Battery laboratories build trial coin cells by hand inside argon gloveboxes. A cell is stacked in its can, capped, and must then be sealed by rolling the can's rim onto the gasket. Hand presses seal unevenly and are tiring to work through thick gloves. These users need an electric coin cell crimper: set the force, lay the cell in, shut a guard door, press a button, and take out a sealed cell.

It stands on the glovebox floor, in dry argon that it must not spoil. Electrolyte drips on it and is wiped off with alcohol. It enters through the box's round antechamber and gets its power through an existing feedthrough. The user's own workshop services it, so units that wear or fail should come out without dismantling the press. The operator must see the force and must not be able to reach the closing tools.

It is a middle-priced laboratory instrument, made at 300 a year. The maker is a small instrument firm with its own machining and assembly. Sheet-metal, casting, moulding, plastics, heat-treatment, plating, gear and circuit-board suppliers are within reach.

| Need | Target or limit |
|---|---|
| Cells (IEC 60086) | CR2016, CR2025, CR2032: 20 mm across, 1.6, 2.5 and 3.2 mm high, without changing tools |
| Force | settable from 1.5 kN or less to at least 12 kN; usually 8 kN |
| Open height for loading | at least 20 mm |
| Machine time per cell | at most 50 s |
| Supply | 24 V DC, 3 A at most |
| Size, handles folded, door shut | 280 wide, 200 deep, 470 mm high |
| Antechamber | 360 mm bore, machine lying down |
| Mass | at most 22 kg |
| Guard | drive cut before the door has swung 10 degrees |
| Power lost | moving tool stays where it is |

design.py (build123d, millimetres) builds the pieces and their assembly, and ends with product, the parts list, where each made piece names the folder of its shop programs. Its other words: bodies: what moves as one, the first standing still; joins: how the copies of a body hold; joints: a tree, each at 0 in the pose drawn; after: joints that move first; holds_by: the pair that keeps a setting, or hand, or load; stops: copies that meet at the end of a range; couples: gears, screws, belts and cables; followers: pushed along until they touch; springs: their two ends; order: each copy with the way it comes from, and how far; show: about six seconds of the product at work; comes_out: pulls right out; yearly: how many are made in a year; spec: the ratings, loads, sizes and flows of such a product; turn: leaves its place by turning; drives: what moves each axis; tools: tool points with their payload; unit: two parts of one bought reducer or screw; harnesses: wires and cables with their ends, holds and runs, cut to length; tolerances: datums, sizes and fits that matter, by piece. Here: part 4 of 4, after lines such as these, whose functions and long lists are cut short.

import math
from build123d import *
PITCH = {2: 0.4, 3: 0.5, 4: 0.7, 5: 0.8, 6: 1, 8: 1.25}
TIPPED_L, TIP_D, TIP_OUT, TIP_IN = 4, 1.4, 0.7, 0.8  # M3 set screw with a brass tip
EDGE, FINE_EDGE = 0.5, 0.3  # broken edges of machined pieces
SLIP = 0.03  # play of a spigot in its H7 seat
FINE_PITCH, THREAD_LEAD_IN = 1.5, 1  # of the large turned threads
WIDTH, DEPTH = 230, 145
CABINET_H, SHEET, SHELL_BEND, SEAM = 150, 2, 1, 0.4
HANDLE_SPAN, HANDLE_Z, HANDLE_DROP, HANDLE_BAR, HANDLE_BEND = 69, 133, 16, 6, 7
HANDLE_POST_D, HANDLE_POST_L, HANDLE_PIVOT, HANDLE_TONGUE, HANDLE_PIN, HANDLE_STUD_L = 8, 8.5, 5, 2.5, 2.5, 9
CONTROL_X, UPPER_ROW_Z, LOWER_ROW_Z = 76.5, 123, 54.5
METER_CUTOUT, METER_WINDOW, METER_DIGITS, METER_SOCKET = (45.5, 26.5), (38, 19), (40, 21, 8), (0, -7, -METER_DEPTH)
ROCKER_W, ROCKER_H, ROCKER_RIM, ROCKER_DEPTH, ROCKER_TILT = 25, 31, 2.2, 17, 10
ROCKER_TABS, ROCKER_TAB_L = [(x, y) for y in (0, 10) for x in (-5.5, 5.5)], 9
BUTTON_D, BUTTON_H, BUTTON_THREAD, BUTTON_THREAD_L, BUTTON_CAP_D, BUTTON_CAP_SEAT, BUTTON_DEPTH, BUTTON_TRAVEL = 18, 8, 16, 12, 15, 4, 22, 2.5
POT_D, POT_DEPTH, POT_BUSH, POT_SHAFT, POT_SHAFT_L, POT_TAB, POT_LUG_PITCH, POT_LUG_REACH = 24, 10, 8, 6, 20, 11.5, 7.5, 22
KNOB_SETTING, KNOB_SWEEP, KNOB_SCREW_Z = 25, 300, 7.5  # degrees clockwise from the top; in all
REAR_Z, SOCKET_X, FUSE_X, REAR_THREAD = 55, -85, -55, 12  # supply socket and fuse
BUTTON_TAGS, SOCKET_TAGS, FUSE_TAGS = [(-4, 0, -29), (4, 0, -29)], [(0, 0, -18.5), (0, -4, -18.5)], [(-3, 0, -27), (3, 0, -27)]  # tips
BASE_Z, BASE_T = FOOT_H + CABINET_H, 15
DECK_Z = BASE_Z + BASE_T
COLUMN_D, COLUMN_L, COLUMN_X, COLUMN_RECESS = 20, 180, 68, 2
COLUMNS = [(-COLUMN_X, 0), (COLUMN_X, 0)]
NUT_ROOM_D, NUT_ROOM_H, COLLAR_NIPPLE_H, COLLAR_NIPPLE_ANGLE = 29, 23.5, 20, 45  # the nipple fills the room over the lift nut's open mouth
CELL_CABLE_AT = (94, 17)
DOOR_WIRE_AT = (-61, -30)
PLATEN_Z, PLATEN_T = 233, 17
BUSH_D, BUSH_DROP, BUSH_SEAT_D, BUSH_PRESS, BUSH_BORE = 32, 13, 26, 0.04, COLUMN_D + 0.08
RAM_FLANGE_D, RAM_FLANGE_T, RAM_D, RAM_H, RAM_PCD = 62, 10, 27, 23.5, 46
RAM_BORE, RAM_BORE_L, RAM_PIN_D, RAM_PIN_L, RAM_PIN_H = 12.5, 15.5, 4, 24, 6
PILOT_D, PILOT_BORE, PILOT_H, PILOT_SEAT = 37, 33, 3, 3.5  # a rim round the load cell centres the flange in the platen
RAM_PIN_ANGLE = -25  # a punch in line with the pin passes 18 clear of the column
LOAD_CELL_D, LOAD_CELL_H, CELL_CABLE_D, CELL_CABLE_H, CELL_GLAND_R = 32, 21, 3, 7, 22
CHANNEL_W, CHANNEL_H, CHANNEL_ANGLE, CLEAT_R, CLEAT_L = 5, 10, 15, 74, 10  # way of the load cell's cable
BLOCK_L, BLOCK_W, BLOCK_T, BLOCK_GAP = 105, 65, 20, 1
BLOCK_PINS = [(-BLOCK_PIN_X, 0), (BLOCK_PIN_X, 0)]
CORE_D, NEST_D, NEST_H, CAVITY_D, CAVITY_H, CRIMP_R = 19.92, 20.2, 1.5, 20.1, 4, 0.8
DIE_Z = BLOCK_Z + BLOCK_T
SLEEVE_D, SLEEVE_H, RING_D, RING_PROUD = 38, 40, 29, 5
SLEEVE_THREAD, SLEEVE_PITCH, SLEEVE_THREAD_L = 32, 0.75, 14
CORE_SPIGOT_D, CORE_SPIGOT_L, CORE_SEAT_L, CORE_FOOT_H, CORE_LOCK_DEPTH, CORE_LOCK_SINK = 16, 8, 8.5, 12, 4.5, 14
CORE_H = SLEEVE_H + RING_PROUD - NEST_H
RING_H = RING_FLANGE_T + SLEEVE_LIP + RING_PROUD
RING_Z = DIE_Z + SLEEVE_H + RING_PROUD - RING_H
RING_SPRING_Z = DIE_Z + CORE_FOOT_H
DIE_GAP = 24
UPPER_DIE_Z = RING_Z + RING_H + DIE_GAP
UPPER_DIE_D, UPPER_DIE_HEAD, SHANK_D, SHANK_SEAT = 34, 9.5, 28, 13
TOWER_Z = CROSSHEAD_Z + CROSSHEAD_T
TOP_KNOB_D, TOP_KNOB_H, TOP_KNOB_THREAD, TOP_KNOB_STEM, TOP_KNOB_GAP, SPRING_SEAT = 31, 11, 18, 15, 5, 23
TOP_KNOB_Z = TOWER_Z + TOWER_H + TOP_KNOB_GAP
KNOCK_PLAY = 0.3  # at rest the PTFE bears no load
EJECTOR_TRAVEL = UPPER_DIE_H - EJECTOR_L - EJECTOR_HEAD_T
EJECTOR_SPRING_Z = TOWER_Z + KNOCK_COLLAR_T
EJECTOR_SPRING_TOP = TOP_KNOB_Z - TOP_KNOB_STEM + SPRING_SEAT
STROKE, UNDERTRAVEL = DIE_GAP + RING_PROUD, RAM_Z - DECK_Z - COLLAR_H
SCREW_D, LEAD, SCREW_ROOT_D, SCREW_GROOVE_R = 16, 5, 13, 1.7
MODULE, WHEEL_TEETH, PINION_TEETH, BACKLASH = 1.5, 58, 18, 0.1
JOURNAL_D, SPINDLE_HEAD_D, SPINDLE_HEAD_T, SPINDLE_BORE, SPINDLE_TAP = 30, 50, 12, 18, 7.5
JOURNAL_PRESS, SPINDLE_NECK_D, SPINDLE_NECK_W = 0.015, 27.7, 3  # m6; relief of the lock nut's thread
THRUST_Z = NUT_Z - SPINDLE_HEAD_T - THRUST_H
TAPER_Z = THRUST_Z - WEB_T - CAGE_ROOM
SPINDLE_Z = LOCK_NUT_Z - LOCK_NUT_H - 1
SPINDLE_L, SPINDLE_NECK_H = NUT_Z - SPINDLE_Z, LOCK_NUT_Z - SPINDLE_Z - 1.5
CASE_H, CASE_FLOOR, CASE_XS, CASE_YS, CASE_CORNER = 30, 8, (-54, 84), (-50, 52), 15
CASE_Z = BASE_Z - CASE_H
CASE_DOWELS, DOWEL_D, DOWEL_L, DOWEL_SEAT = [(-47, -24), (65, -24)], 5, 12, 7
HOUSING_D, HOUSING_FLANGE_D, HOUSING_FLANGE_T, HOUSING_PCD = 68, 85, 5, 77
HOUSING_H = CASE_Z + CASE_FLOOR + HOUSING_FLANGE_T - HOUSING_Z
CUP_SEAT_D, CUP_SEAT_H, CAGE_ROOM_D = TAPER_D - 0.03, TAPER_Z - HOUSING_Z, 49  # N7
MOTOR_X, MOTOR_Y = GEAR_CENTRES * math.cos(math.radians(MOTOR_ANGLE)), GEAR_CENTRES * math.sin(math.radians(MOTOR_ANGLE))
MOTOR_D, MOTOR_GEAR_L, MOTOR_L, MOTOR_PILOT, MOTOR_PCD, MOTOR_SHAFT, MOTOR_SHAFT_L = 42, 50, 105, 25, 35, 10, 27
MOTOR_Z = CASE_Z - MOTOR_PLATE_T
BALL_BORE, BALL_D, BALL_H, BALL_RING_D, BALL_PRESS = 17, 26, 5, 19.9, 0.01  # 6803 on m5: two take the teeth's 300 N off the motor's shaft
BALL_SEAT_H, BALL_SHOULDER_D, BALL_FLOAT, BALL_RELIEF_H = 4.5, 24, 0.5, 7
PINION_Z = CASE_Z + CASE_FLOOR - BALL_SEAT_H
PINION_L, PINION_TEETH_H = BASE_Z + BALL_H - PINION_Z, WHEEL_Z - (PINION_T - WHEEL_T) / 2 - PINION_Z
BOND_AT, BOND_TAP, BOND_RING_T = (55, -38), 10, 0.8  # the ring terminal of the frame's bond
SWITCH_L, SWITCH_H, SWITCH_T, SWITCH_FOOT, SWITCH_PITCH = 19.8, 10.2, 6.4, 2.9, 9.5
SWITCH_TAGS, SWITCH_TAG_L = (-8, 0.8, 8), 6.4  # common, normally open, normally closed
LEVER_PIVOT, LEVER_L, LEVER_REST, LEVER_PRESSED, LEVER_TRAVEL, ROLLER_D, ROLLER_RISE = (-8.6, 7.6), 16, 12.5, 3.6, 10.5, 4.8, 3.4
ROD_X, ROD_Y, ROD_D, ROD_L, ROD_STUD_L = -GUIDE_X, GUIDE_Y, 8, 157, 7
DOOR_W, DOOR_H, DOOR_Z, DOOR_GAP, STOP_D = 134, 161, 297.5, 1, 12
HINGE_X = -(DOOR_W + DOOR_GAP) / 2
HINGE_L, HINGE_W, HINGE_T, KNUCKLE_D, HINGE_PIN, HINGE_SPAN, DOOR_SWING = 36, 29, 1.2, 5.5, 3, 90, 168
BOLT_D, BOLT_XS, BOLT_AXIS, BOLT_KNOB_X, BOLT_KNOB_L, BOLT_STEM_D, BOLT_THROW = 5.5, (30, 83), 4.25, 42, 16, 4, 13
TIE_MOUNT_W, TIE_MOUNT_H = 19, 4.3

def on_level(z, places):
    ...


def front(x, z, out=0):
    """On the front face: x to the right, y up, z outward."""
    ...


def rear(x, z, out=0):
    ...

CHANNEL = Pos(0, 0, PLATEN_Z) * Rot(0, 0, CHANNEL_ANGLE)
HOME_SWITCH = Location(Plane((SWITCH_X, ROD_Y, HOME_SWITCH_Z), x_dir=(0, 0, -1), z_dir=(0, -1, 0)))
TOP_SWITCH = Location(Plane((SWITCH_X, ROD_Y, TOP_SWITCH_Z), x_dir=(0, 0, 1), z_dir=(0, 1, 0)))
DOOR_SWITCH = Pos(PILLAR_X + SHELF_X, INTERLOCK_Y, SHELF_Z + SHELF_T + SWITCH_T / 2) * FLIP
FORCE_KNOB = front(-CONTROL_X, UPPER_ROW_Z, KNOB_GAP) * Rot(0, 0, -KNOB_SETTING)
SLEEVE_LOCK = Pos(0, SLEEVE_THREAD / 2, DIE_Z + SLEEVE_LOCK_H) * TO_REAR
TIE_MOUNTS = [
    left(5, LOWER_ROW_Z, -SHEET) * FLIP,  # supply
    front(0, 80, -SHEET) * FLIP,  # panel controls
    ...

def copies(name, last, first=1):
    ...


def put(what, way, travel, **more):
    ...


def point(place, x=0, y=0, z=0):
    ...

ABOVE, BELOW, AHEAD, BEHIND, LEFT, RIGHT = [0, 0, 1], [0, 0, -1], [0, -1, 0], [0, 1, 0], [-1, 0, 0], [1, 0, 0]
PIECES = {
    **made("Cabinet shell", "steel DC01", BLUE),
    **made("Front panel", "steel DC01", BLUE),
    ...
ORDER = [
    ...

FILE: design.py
    {"group": "press", "steps": [
        {"put": ["Base plate-1"]},
        put(copies("Cable bush", 2), ABOVE, 25),
        put(copies("Bush circlip", 2), BELOW, 10),
        put(copies("Column", 2), ABOVE, 10),
        put(copies("Column screw", 2), BELOW, 35),
        put("@drive", BELOW, 75),
        put(copies("Case screw", 6), BELOW, 150),
        put("@motor", BELOW, 85),
        put(copies("Motor plate screw", 2), BELOW, 135),
        put("Ram collar-1", ABOVE, 190),
        put(copies("Collar washer", 4), ABOVE, 180),
        put(copies("Collar lock washer", 4), ABOVE, 180),
        put(copies("Collar screw", 4), ABOVE, 195),
        put("Screw wiper-1", ABOVE, 160),
        put("Grease nipple-2", point(Rot(0, 0, COLLAR_NIPPLE_ANGLE), 1), 110),
        put("@platen", ABOVE, 150),
        put("Ram pin-1", point(Rot(0, 0, RAM_PIN_ANGLE), 1), 140),
        put("Die block-1", ABOVE, 110),
        put(copies("Block spring", 4), ABOVE, 100),
        put(copies("Shoulder screw", 4), ABOVE, 120),
        put("Trip rod-1", BELOW, 220),
        put("Trip dog-1", BELOW, 80),
        put("Dog set screw-1", BEHIND, 50),
        {"put": ["@limit switches"], "path": [[-60, 0, 0]]},
        put(copies("Bracket washer", 2), BELOW, 145),
        put(copies("Bracket screw", 2), BELOW, 145),
        put("@lower die", ABOVE, 100),
        put("Core set screw-1", BEHIND, 70),
        put("Crosshead-1", ABOVE, 10),
        put(copies("Crosshead screw", 2), ABOVE, 35),
        {"put": ["@upper die"], "path": [[0, 0, -16], [0, -95, 0]]},
        put("Die lock pin-1", AHEAD, 65),
        put("Die lock screw-1", AHEAD, 60),
        put("Ejector housing-1", ABOVE, 10),
        put(copies("Ejector housing screw", 4), ABOVE, 40),
        put("Knockout pin-1", ABOVE, 55),
        put("Ejector spring-1", ABOVE, 50),
        put("Top knob-1", ABOVE, 30),
        put("@interlock", AHEAD, 40),
        put("Post screw-1", BELOW, 165),
        *[put(copy, BELOW, 120) for copy in ("Bond washer-1", "Bond lock washer-1", "Bond screw-1")],
        put("Tie mount-3", BELOW, 145)]},

    {"group": "front panel", "steps": [
        {"put": ["Front panel-1"]},
        put("Tie mount-2", BEHIND, 10),
        put(["Meter case-1", "Meter display-1"], AHEAD, 25),
        put(["Power switch-1", "Power rocker-1"], AHEAD, 35),
        put(["Start switch-1", "Start button-1"], AHEAD, 40),
        put("Start switch nut-1", BEHIND, 35),
        put(["Potentiometer-1", "Potentiometer shaft-1"], BEHIND, 50),
        put("Potentiometer nut-1", AHEAD, 25),
        put("Force knob-1", AHEAD, 25),
        put("Knob set screw-1", [-math.sin(math.radians(KNOB_SETTING)), 0, -math.cos(math.radians(KNOB_SETTING))], 20)]},
    {"group": "rear panel", "steps": [
        {"put": ["Rear panel-1"]}, put(["Supply socket-1", "Fuse holder-1"], BEHIND, 35), put(["Supply socket nut-1", "Fuse holder nut-1"], AHEAD, 35)]},
    *[{"group": f"strip {k}", "steps": [{"put": [f"Hood strip-{k}"]}, put(copies("Clinch nut", 2 * k, 2 * k - 1), way, 15)]} for k, way in ((1, RIGHT), (2, LEFT))],
    {"group": "hood", "steps": [
        {"put": ["Hood front-1"]},
        put("Door stop-1", BEHIND, 10),
        put("Door-1", AHEAD, 10),
        *[put([f"Hinge hood leaf-{k}", f"Hinge door leaf-{k}"], AHEAD, 10) for k in (1, 2)],
        put(["Bolt plate-1", "Door bolt-1", "Bolt keeper-1"], AHEAD, 15),
        put(copies("Hinge screw", 8) + copies("Bolt plate screw", 4) + copies("Keeper screw", 2), AHEAD, 20),
        put(copies("Hood nut washer", 6) + copies("Door nut washer", 8), BEHIND, 10),
        put(copies("Hood nut", 6) + copies("Door nut", 8), BEHIND, 10),
        put(copies("Hood side", 2), BEHIND, 10),
        put("Hood back-1", BEHIND, 10),
        put("Hood top-1", ABOVE, 10)]},
    {"put": ["Cabinet shell-1"]},
    put(copies("Corner post", 4), ABOVE, 155),
    put(copies("Side screw", 4), LEFT, 10),
    put(copies("Side screw", 8, 5), RIGHT, 10),
    put(copies("Rubber foot", 4), BELOW, 10),
    put(copies("Foot screw", 4), BELOW, 25),
    *[step for k, out, inward in ((1, LEFT, RIGHT), (2, RIGHT, LEFT)) for step in (
        put(copies("Handle post", 2 * k, 2 * k - 1) + [f"Handle bail-{k}"], out, 15),
        put(copies("Handle washer", 2 * k, 2 * k - 1), inward, 15),
        put(copies("Handle nut", 2 * k, 2 * k - 1), inward, 15))],
    {"put": ["Tie mount-1"], "path": [[15, 0, 0], [0, 0, 120]]},
    put(copies("Tie mount", 5, 4), ABOVE, 155),
    put(copies("Board standoff", 4), ABOVE, 155),
    put(copies("Standoff screw", 4), BELOW, 20),
    put("Control board-1", ABOVE, 145),
    put(copies("Board screw", 4), ABOVE, 150),
    put("@press", ABOVE, 145),
    put(copies("Base screw", 4), ABOVE, 30),
    put("Hatch cover-1", BELOW, 20),
    put(copies("Hatch screw", 2), BELOW, 25),
    put("@front panel", AHEAD, 40),
    put(copies("Panel screw", 4), AHEAD, 10),
    put("@rear panel", BEHIND, 35),
    put(copies("Panel screw", 8, 5), BEHIND, 10),
    put("@strip 1", LEFT, 25),
    put("@strip 2", RIGHT, 25),
    put(copies("Strip screw", 4), ABOVE, 20),
    put("@hood", ABOVE, 245),
    *[step for k, out in ((1, LEFT), (2, RIGHT)) for step in (put(copies("Hood washer", 2 * k, 2 * k - 1), out, 15), put(copies("Hood screw", 2 * k, 2 * k - 1), out, 25))],
]


def direction(place, x, y, z):
    return point(Rot(*place.orientation), x, y, z)


def tags(copy, place, out, by="solder", **pins):
    """Wire ends on the tags of a bought part, given in its own coordinates."""
    at = {pin: point(place, *spot) for pin, spot in pins.items()}
    return {"on": copy, "by": by, "at": [sum(v) / len(at) for v in zip(*at.values())], "out": direction(place, *out), "pins": at}


def header(ref):
    return {"board": "Control board-1", "ref": ref}


def tie(k, along, bundle):
    return {"tie": f"Tie mount-{k}", "at": point(TIE_MOUNTS[k - 1], z=TIE_MOUNT_H + bundle / 2), "along": along}


def switch_tags(copy, place, contact):
    tip = -SWITCH_FOOT - SWITCH_TAG_L
    return tags(copy, place, (0, -1, 0), C=(SWITCH_TAGS[0], tip, 0), **{contact: (SWITCH_TAGS[("C", "NO", "NC").index(contact)], tip, 0)})


def rocker_tabs(row):
    plus, minus = on_level(-ROCKER_DEPTH - ROCKER_TAB_L / 2, ROCKER_TABS[2 * row:2 * row + 2])
    return tags("Power switch-1", front(-CONTROL_X, LOWER_ROW_Z), BELOW, "spade 6.3", P=plus, M=minus)


# Supply: 24 V, 3 A from an outside adapter, through rear socket, T 2 A fuse and the lit two-pole rocker to J1.
# On the board a 0.2 A resettable fuse guards the door switch's wires, and a fusible resistor holds a short of the 5 V, 60 mA rail to 0.2 A.
# Motor: 1 A rated, limited to 1.85 A; two reversing relays, a speed transistor and a shunt on the board, J2. Its middle pin bonds the frame to 0 V.
# The lifting relay drops at once if the force passes the setting by 0.5 kN, or if the speed transistor conducts when it should not.
# Load cell: 5 V bridge into the board's amplifier, J3; its lead slides through a bush in the base plate into a loop.
# Potentiometer, meter and start button: 5 V, J4.
# Home and top switch (closed until tripped): each in the return of one relay coil, J5. Door switch (closed by the shut door): feeds both coils, J5.
# The controller lifts only if it has seen the door switch open since the last stroke, so a stuck or bridged switch stops the work.
SOCKET_PLACE, FUSE_PLACE, METER_PLACE = rear(SOCKET_X, REAR_Z), rear(FUSE_X, REAR_Z), front(0, UPPER_ROW_Z)
HARNESSES = [
    {"name": "Fuse link", "after": "Fuse holder nut-1",
     "ends": {"socket": tags("Supply socket-1", SOCKET_PLACE, BELOW, P=SOCKET_TAGS[0]), "fuse": tags("Fuse holder-1", FUSE_PLACE, BELOW, P=FUSE_TAGS[1])},
     "runs": [["socket", 45, "fuse"]],
     "wires": [["DC IN", "socket.P", "fuse.P", "AWG20 red", 1.3]]},
    {"name": "Supply", "after": "@front panel",
     "ends": {"socket": tags("Supply socket-1", SOCKET_PLACE, BELOW, M=SOCKET_TAGS[1]), "fuse": tags("Fuse holder-1", FUSE_PLACE, BELOW, P=FUSE_TAGS[0]), "rocker": rocker_tabs(1)},
     "holds": {"wall": tie(1, AHEAD, 3)},
     "runs": [["socket", 95, [-92, 38, 30], "wall"], ["fuse", 105, [-75, 32, 62], "wall"], ["wall", 70, "rocker"]],
     "wires": [["DC FUSED", "fuse.P", "rocker.P", "AWG20 red", 1.3], ["DC RETURN", "socket.M", "rocker.M", "AWG20 black", 1.3]]},
    {"name": "Board supply", "after": "@front panel",
     "ends": {"rocker": rocker_tabs(0), "board": header("J1")},
     "runs": [["rocker", 65, [-72, -14, 68], "board"]],
     "wires": [["+24V", "rocker.P", "board.1", "AWG20 red", 1.3], ["GND", "rocker.M", "board.2", "AWG20 black", 1.3]]},
    {"name": "Motor leads", "after": "Post screw-1",
     "ends": {"motor": {"on": "Gear motor-1", "by": "lead", "at": [MOTOR_X, MOTOR_Y - MOTOR_D / 2, MOTOR_Z - MOTOR_L + 6], "out": AHEAD, "row": RIGHT, "pitch": 2},
              "frame": {"on": "Gear case-1", "by": "ring M4", "at": [*BOND_AT, CASE_Z], "out": LEFT, "row": BELOW}, "board": {**header("J2"), "after": "@press"}},
     "runs": [{"via": ["motor", 100, [45, -24, 48], [22, -16, 58], "board"], "cover": "twisted"}, ["frame", 115, [30, -42, 115], [25, -35, 80], "board"]],
     "wires": [["MOTOR A", "motor.1", "board.3", "AWG20 red", 1], ["MOTOR B", "motor.2", "board.1", "AWG20 black", 1], ["GND", "frame.1", "board.2", "AWG20 green", 0]]},
    {"name": "Load cell lead", "after": "@press",
     "ends": {"cell": {"on": "Load cell-1", "by": "lead", "at": point(CHANNEL, CELL_GLAND_R, 0, CELL_CABLE_H), "out": direction(CHANNEL, *RIGHT)},
              "board": {**header("J3"), "fitted_in_place": True}},
     "holds": {"cleat": {"by": "Cable cleat-1", "at": point(CHANNEL, CLEAT_R + CLEAT_L / 2, 0, CELL_CABLE_H), "along": direction(CHANNEL, *RIGHT)},
               "loop": tie(4, BEHIND, CELL_CABLE_D), "floor": tie(5, LEFT, CELL_CABLE_D)},
     "runs": [["cell", 58, "cleat", 340, [101, 26, 222], [*CELL_CABLE_AT, DECK_Z], [*CELL_CABLE_AT, BASE_Z], [96, -5, 110], [96, -40, 60], [95, -20, 24],
               "loop", 52, "floor", 120, [36, 58, 36], [18, 46, 62], "board"]],
     "cables": [{"kind": "4x0.08 screened flex cable", "d": CELL_CABLE_D, "from": "cell", "to": "board",
                 "cores": [["+5VA", "1", "1", "red", 0.015], ["CELL-", "2", "2", "white", 0], ["CELL+", "3", "3", "green", 0], ["GND", "4", "4", "black", 0.015],
                           ["GND", "5", "5", "screen", 0]]}]},
    {"name": "Panel", "after": "@front panel",
     "ends": {"pot": tags("Potentiometer-1", front(-CONTROL_X, UPPER_ROW_Z), (0, -1, 0), **{pin: (k * POT_LUG_PITCH, -POT_LUG_REACH, -SHEET - 3.5) for k, pin in enumerate("AWB", -1)}),
              "meter": {"on": "Meter case-1", "by": "JST XH 3", "at": point(METER_PLACE, *METER_SOCKET), "out": BEHIND, "row": RIGHT},
              "start": tags("Start switch-1", front(CONTROL_X, LOWER_ROW_Z), BELOW, A=BUTTON_TAGS[0], B=BUTTON_TAGS[1]), "board": header("J4")},
     "holds": {"panel": tie(2, BELOW, 4.8)},
     "runs": [["pot", 100, "panel"], ["meter", 55, "panel"], ["start", 120, [45, -45, 90], "panel"], {"via": ["panel", 110, [4, -25, 66], "board"], "cover": "ties"}],
     "wires": [["GND", "pot.A", "board.1", "AWG24 black", 0.001], ["SET", "pot.W", "board.2", "AWG24 white", 0], ["+5V", "pot.B", "board.3", "AWG24 red", 0.001],
               ["+5V", "meter.1", "board.4", "AWG24 red", 0.02], ["SHOWN", "meter.2", "board.5", "AWG24 yellow", 0], ["GND", "meter.3", "board.6", "AWG24 black", 0.02],
               ["START", "start.A", "board.7", "AWG24 green", 0.005], ["GND", "start.B", "board.8", "AWG24 black", 0.005]]},
    {"name": "Switches", "after": "Tie mount-3",
     "ends": {"door": switch_tags("Interlock switch-1", DOOR_SWITCH, "NO"), "home": switch_tags("Limit switch-1", HOME_SWITCH, "NC"), "top": switch_tags("Limit switch-2", TOP_SWITCH, "NC"),
              "board": {**header("J5"), "after": "@press"}},
     "holds": {"base": tie(3, BEHIND, 2.4), "upper": {"at": [-95, ROD_Y, 100], "along": BELOW}, "lower": {"at": [-95, ROD_Y, 76], "along": BELOW}},
     "runs": [{"via": ["door", 128, [*DOOR_WIRE_AT, 215], [*DOOR_WIRE_AT, DECK_Z], [*DOOR_WIRE_AT, BASE_Z], [-75, -36, 148], "base", 85, [-95, 18, 140], "upper"], "cover": "twisted"},
              ["top", 30, "upper", 25, "lower", 60, "board"], ["home", 30, "lower"]],
     "wires": [["AUX", "door.C", "board.1", "AWG24 white", 0.04], ["COILS", "door.NO", "board.2", "AWG24 grey", 0.04],
               ["GND", "home.C", "board.3", "AWG24 black", 0.005], ["HOME", "home.NC", "board.4", "AWG24 blue", 0.005],
               ["GND", "top.C", "board.5", "AWG24 black", 0.005], ["TOP", "top.NC", "board.6", "AWG24 orange", 0.005]]},
]


def seats(z, places, position=0.03, size="H7"):
    return [{"at": [x, y, z], "size": size, "position": position} for x, y in places]


def journals(d, size, *zs):
    """The band lies about the size as drawn."""
    return [{"at": [d / 2, 0, z], "size": size} for z in zs]


def die_face(radius, z):
    """A ground face that sets the height of a crimp."""
    return [{"at": [radius, 0, z], "place": 0.02}]


# The columns' seats agree in three plates; dowels and pilot set lower die, ram flange and lift nut on the press axis and the pinion's bearings in line
TOLERANCES = {
    "Base plate": {"general": "ISO 2768-mK", "features": seats(BASE_T - COLUMN_RECESS / 2, COLUMNS) + seats(DOWEL_SEAT / 2, CASE_DOWELS) + seats(BALL_H / 2, [(MOTOR_X, MOTOR_Y)])},
    "Crosshead": {"general": "ISO 2768-mK", "features": seats(COLUMN_RECESS / 2, COLUMNS) + seats(SHANK_SEAT / 4, [(0, 0)])},
    "Platen": {"general": "ISO 2768-mK", "features": seats(PLATEN_T / 2, COLUMNS) + seats(PLATEN_T / 2, BLOCK_PINS, 0.02) + seats(PILOT_SEAT / 2, [(0, 0)])},
    "Ram flange": {"general": "ISO 2768-mK", "datums": [[RAM_PCD / 2, 0, RAM_H], [(PILOT_D - SLIP) / 2, 0, RAM_H + PILOT_H / 2]],
                   "features": journals(PILOT_D - SLIP, "js7", RAM_H + PILOT_H / 2) + seats(RAM_BORE_L - RAM_PIN_D, [(0, 0)], 0.05, "H9")},
    "Die block": {"general": "ISO 2768-mK", "features": seats(BLOCK_T / 2, BLOCK_PINS, 0.02) + seats(BLOCK_T - CORE_SEAT_L / 4, [(0, 0)], 0.02)},
    "Gear case": {"general": "ISO 2768-mK", "datums": [[*BOND_AT, CASE_H], [0, 0, CASE_FLOOR / 2], [*CASE_DOWELS[1], CASE_H - DOWEL_L / 4]],
                  "features": seats(CASE_FLOOR / 2, [(0, 0)], 0.05) + seats(CASE_H - DOWEL_L / 4, CASE_DOWELS)
                  + seats(CASE_FLOOR - BALL_SEAT_H / 2, [(MOTOR_X, MOTOR_Y)])},
    "Bearing housing": {"general": "ISO 2768-mK", "features": [{"at": [0, 0, CUP_SEAT_H / 2], "size": "H6"}] + journals(HOUSING_D - SLIP, "js7", HOUSING_H / 2)},
    "Guide bush": {"general": "ISO 2768-mK", "features": journals(BUSH_SEAT_D + BUSH_PRESS, "js6", PLATEN_T / 2) + [{"at": [0, 0, 0], "size": "JS7"}]},
    "Nut spindle": {"general": "ISO 2768-mK", "features": journals(JOURNAL_D + JOURNAL_PRESS, "js6", TAPER_Z - SPINDLE_Z)
                    + journals(SPINDLE_HEAD_D - SLIP, "js6", SPINDLE_L - SPINDLE_HEAD_T / 2)},
    "Pinion": {"general": "ISO 2768-mK", "features": journals(BALL_BORE + BALL_PRESS, "js5", BALL_H / 2, PINION_L - BALL_H / 2)},
    "Lower die core": {"general": "ISO 2768-mK", "datums": [[CORE_D / 2, 0, 0]], "features": die_face(CORE_D / 4, CORE_H)},
    "Height sleeve": {"general": "ISO 2768-mK", "datums": [[SLEEVE_D / 2 - 2 * EDGE, 0, 0]], "features": die_face(SLEEVE_THREAD / 2, SLEEVE_H)},
    "Upper die": {"general": "ISO 2768-mK", "datums": [[SLEEVE_THREAD / 2, 0, 0]], "features": die_face(CAVITY_D / 2 - CRIMP_R - 0.1, CAVITY_H)},
}

LEVER_FREE = LEVER_REST - LEVER_PRESSED
product = {
    "name": "Electric coin cell crimper",
    "yearly": 300,
    "pieces": PIECES,
    "bodies": {
        "frame": ["Base plate-1"],
        "platen": ["Platen-1", "Lift screw-1", "Ram flange-1", "Ram pin-1", *copies("Flange screw", 4), *copies("Guide bush", 2), "Load cell-1", "Cable cleat-1", "Die block-1",
                   *copies("Block pin", 2), *copies("Block spring", 4), *copies("Shoulder screw", 4), "Trip rod-1", "Trip dog-1", "Dog set screw-1",
                   "Lower die core-1", "Core set screw-1", "Ring spring-1"],
        "lift nut": ["Lift nut-1", "Nut spindle-1", "Gear wheel-1", *copies("Wheel screw", 6), "Thrust bearing shaft washer-1", "Taper bearing inner ring-1", "Bearing lock nut-1"],
        "thrust balls": ["Thrust bearing balls-1"],
        "pinion": ["Pinion-1", *copies("Pinion bearing inner ring", 2)],
        "motor shaft": ["Gear motor shaft-1", "Pinion key-1"],
        "height sleeve": ["Height sleeve-1"],
        "sleeve lock": ["Sleeve set screw-1", "Sleeve set screw tip-1"],
        "die ring": ["Die ring-1"],
        "ejector": ["Ejector-1"],
        "knock-out": ["Knockout pin-1"],
        "top knob": ["Top knob-1"],
        "door": ["Door-1", *copies("Hinge door leaf", 2), *copies("Hinge screw", 8, 5), "Bolt plate-1", *copies("Bolt plate screw", 4),
                 *copies("Door nut washer", 8), *copies("Door nut", 8)],
        "bolt": ["Door bolt-1"],
        "left handle": ["Handle bail-1"],
        "right handle": ["Handle bail-2"],
        "force knob": ["Force knob-1", "Knob set screw-1", "Potentiometer shaft-1"],
        "rocker": ["Power rocker-1"],
        "start button": ["Start button-1"],
        "home lever": ["Limit switch lever-1"],
        "top lever": ["Limit switch lever-2"],
        "interlock lever": ["Interlock switch lever-1"],
    },
    "joins": [
        *[[bush, "Platen-1", "press"] for bush in copies("Guide bush", 2)],
        *[[ring, "Pinion-1", "press"] for ring in copies("Pinion bearing inner ring", 2)],
        *[[pin, "Gear case-1", "press"] for pin in copies("Case dowel", 2)],
        *[[f"Clinch nut-{k}", f"Hood strip-{(k + 1) // 2}", "press"] for k in range(1, 5)],
        ["Taper bearing outer ring-1", "Bearing housing-1", "press"],
        ["Taper bearing inner ring-1", "Nut spindle-1", "press"],
        ["Thrust bearing shaft washer-1", "Nut spindle-1", "press"],
        ["Ram pin-1", "Ram flange-1", "press"],
        *[[pin, "Platen-1", "press"] for pin in copies("Block pin", 2)],
        ["Cable cleat-1", "Platen-1", "glue"],
        *[[f"Tie mount-{k}", on, "glue"] for k, on in enumerate(["Cabinet shell-1", "Front panel-1", "Base plate-1", "Cabinet shell-1", "Cabinet shell-1"], 1)],
        ["Screw wiper-1", "Ram collar-1", "glue"],
        ["Meter case-1", "Front panel-1", "snap"],
        ["Power switch-1", "Front panel-1", "snap"],
        *[[side, pane, "glue"] for side in copies("Hood side", 2) for pane in ("Hood front-1", "Hood back-1", "Hood top-1")],
        ["Hood front-1", "Hood top-1", "glue"],
        ["Hood back-1", "Hood top-1", "glue"],
        ["Door stop-1", "Hood front-1", "glue"],
    ],
    "joints": [
        {"name": "lift", "type": "slide", "on": "frame", "moves": "platen", "at": [0, 0, PLATEN_Z], "axis": ABOVE, "range": [-UNDERTRAVEL, STROKE]},
        {"name": "lift nut", "type": "hinge", "on": "frame", "moves": "lift nut", "at": [0, 0, TAPER_Z], "axis": ABOVE},
        {"name": "thrust balls", "type": "hinge", "on": "frame", "moves": "thrust balls", "at": [0, 0, THRUST_Z], "axis": ABOVE},  # they go round at half the nut's speed
        {"name": "pinion", "type": "hinge", "on": "frame", "moves": "pinion", "at": [MOTOR_X, MOTOR_Y, PINION_Z], "axis": ABOVE},
        {"name": "motor", "type": "hinge", "on": "frame", "moves": "motor shaft", "at": [MOTOR_X, MOTOR_Y, CASE_Z], "axis": ABOVE},
        # the sleeve is set over its first few turns, and is taken off only with the die out of the press
        {"name": "height sleeve", "type": "screw", "on": "platen", "moves": "height sleeve", "at": [0, 0, DIE_Z], "axis": ABOVE, "pitch": SLEEVE_PITCH,
         "range": [0, 360 * CORE_FOOT_H / SLEEVE_PITCH], "comes_out": True, "after": {"sleeve lock": 180}, "holds_by": ["Sleeve set screw tip-1", "Lower die core-1"]},
        {"name": "sleeve lock", "type": "screw", "on": "height sleeve", "moves": "sleeve lock", "at": point(SLEEVE_LOCK), "axis": BEHIND, "pitch": PITCH[3],
         "range": [0, 360 * TIPPED_L / PITCH[3]], "comes_out": True, "holds_by": ["Sleeve set screw-1", "Height sleeve-1"]},
        {"name": "die ring", "type": "slide", "on": "height sleeve", "moves": "die ring", "at": [0, 0, RING_Z], "axis": BELOW, "range": [0, RING_PROUD]},
        {"name": "ejector", "type": "slide", "on": "frame", "moves": "ejector", "at": [0, 0, UPPER_DIE_Z], "axis": ABOVE, "range": [0, EJECTOR_TRAVEL]},
        {"name": "knock-out", "type": "slide", "on": "frame", "moves": "knock-out", "at": [0, 0, TOWER_Z], "axis": ABOVE, "range": [0, EJECTOR_TRAVEL - KNOCK_PLAY]},
        {"name": "top knob", "type": "screw", "on": "frame", "moves": "top knob", "at": [0, 0, TOP_KNOB_Z], "axis": BELOW, "pitch": FINE_PITCH,
         "range": [360 * (TOP_KNOB_GAP - TOP_KNOB_STEM) / FINE_PITCH, 360 * TOP_KNOB_GAP / FINE_PITCH], "comes_out": True, "holds_by": ["Top knob-1", "Ejector housing-1"]},  # the spring loads the thread
        {"name": "door", "type": "hinge", "on": "frame", "moves": "door", "at": point(front(HINGE_X, DOOR_Z, KNUCKLE_D / 2)), "axis": BELOW, "range": [0, DOOR_SWING],
         "after": {"bolt.turn": 90, "bolt.slide": BOLT_THROW}, "holds_by": ["Door bolt-1", "Bolt keeper-1"]},
        {"name": "bolt", "type": "turn-slide", "on": "door", "moves": "bolt", "at": point(front(BOLT_KNOB_X, DOOR_Z, BOLT_AXIS)), "axis": LEFT,
         "range": {"turn": [0, 180], "slide": [0, BOLT_THROW]}, "after": {"bolt.turn": 90}, "holds_by": "hand"},
        {"name": "left handle", "type": "hinge", "on": "frame", "moves": "left handle", "at": [-WIDTH / 2 - HANDLE_PIVOT, 0, HANDLE_Z], "axis": BEHIND, "range": [0, 90], "holds_by": "hand"},
        {"name": "right handle", "type": "hinge", "on": "frame", "moves": "right handle", "at": [WIDTH / 2 + HANDLE_PIVOT, 0, HANDLE_Z], "axis": AHEAD, "range": [0, 90], "holds_by": "hand"},
        {"name": "force knob", "type": "hinge", "on": "frame", "moves": "force knob", "at": point(FORCE_KNOB), "axis": BEHIND,
         "range": [-KNOB_SWEEP / 2 - KNOB_SETTING, KNOB_SWEEP / 2 - KNOB_SETTING], "holds_by": ["Potentiometer shaft-1", "Potentiometer-1"]},
        {"name": "rocker", "type": "hinge", "on": "frame", "moves": "rocker", "at": point(front(-CONTROL_X, LOWER_ROW_Z)), "axis": RIGHT, "range": [0, 2 * ROCKER_TILT],
         "holds_by": ["Power rocker-1", "Power switch-1"]},
        {"name": "start button", "type": "slide", "on": "frame", "moves": "start button", "at": point(front(CONTROL_X, LOWER_ROW_Z, BUTTON_H)), "axis": BEHIND, "range": [0, BUTTON_TRAVEL]},
        {"name": "home lever", "type": "hinge", "on": "frame", "moves": "home lever", "at": point(HOME_SWITCH, *LEVER_PIVOT), "axis": BEHIND, "range": [-LEVER_FREE, LEVER_TRAVEL - LEVER_FREE]},
        {"name": "top lever", "type": "hinge", "on": "frame", "moves": "top lever", "at": point(TOP_SWITCH, *LEVER_PIVOT), "axis": AHEAD, "range": [0, LEVER_TRAVEL]},
        {"name": "interlock lever", "type": "hinge", "on": "frame", "moves": "interlock lever", "at": point(DOOR_SWITCH, *LEVER_PIVOT), "axis": ABOVE,
         "range": [-LEVER_FREE, LEVER_TRAVEL - LEVER_FREE]},
    ],
    "stops": [
        {"joint": "lift", "at": STROKE, "between": ["Height sleeve-1", "Upper die-1"]},
        {"joint": "lift", "at": -UNDERTRAVEL, "between": ["Ram flange-1", "Ram collar-1"]},
        {"joint": "die ring", "at": 0, "between": ["Die ring-1", "Height sleeve-1"]},
        {"joint": "ejector", "at": 0, "between": ["Ejector-1", "Upper die-1"]},
        {"joint": "ejector", "at": EJECTOR_TRAVEL, "between": ["Ejector-1", "Crosshead-1"]},
        {"joint": "knock-out", "at": 0, "between": ["Knockout pin-1", "Crosshead-1"]},
        {"joint": "top knob", "at": 360 * TOP_KNOB_GAP / FINE_PITCH, "between": ["Top knob-1", "Ejector housing-1"]},
        {"joint": "door", "at": 0, "between": ["Door-1", "Door stop-1"]},
        {"joint": "left handle", "at": 90, "between": ["Handle bail-1", "Handle post-1"]},
        {"joint": "right handle", "at": 90, "between": ["Handle bail-2", "Handle post-3"]},
    ],
    "couples": [  # listed from the platen back to the motor that drives them
        {"follows": "lift nut", "drive": "lift", "ratio": -360 / LEAD, "between": ["Lift nut-1", "Lift screw-1"], "unit": True},
        {"follows": "pinion", "drive": "lift nut", "ratio": -WHEEL_TEETH / PINION_TEETH, "between": ["Pinion-1", "Gear wheel-1"]},
        {"follows": "motor", "drive": "pinion", "ratio": 1, "between": ["Pinion key-1", "Pinion-1"]},
    ],
    "followers": [
        {"joint": "die ring", "between": ["Die ring-1", "Upper die-1"], "toward": -1},
        {"joint": "ejector", "between": ["Ejector-1", "Lower die core-1"], "toward": -1},  # at work a cell lies between them
        {"joint": "knock-out", "between": ["Knockout pin-1", "Ejector-1"], "toward": -1},
        {"joint": "home lever", "between": ["Limit switch lever-1", "Trip dog-1"], "toward": -1},
        {"joint": "top lever", "between": ["Limit switch lever-2", "Trip dog-1"], "toward": -1},
        {"joint": "interlock lever", "between": ["Interlock switch lever-1", "Door-1"], "toward": -1},
    ],
    "springs": [
        {"copy": "Ring spring-1", "from": ["platen", [0, 0, RING_SPRING_Z]], "to": ["die ring", [0, 0, RING_Z]]},
        {"copy": "Ejector spring-1", "from": ["knock-out", [0, 0, EJECTOR_SPRING_Z]], "to": ["top knob", [0, 0, EJECTOR_SPRING_TOP]]},
    ],
    # 58 / 18 at 97%, the ball screw at 90% and the thrust bearing's friction give 3440 N for each N m: 2.2 N m rated, 4.6 at the current limit.
    # 49 rpm give 1.25 mm/s, and 58 unloaded 1.5.
    # The motor holds the force during the dwell, with 0.9 A at most. With the power off, its brushes' friction through 245:1 holds over 1 kN; the platen weighs 37 N.
    "drives": [{"joint": "lift", "by": ["Gear motor-1", "Gear motor shaft-1"], "rated": 7550, "peak": 15800, "speed": 1.25, "brake": False}],
    "tools": [{"on": "Lower die core-1", "at": [0, 0, RING_Z + RING_H - NEST_H], "payload_kg": 0.003}],  # one CR2032
    "harnesses": HARNESSES,
    "order": ORDER,
    "tolerances": TOLERANCES,
    "show": [
        {"move": {"bolt.turn": 90}, "seconds": 0.3},
        {"move": {"bolt.slide": BOLT_THROW}, "seconds": 0.3},
        {"move": {"door": 100}, "seconds": 0.8},
        {"move": {"door": 0}, "seconds": 0.8},
        {"move": {"bolt.slide": 0}, "seconds": 0.3},
        {"move": {"bolt.turn": 0, "force knob": 40}, "seconds": 0.4},
        {"move": {"start button": BUTTON_TRAVEL}, "seconds": 0.2},
        {"move": {"start button": 0}, "seconds": 0.2},
        {"move": {"lift": DIE_GAP}, "seconds": 1.5, "steady": True},
        {"move": {"lift": STROKE - 1}, "seconds": 0.8},
        {"move": {"lift": 0}, "seconds": 1.6},
    ],
    "spec": {
        "size": [WIDTH + 2 * HANDLE_POST_L, None, TOP_KNOB_Z + TOP_KNOB_H],
        "grams": 19000,
        "volts": 24,
        "watts": 15,  # the motor's rated output; it draws some 20 W at the end of a full-force stroke
        # A usual crimp of 8 kN takes about the motor's rated 1 A. The top setting takes 3.85 of the gearhead's 5 N m and 1.57 A, over 1 A for under 2 s of a 44 s cycle (0.4 A rms).
        "work": [{"drive": "lift", "by": "motor", "out": "lift", "travel": STROKE + UNDERTRAVEL, "newtons": 13240, "rated": 15100}],
        "loads": [{"joint": "lift", "newtons": 13240}],  # between the dies: it stays inside the press frame
        "mates": [["Pinion-1", "keyed hub 10"], ["Lift nut-1", "ball nut 16"]],
    },
}
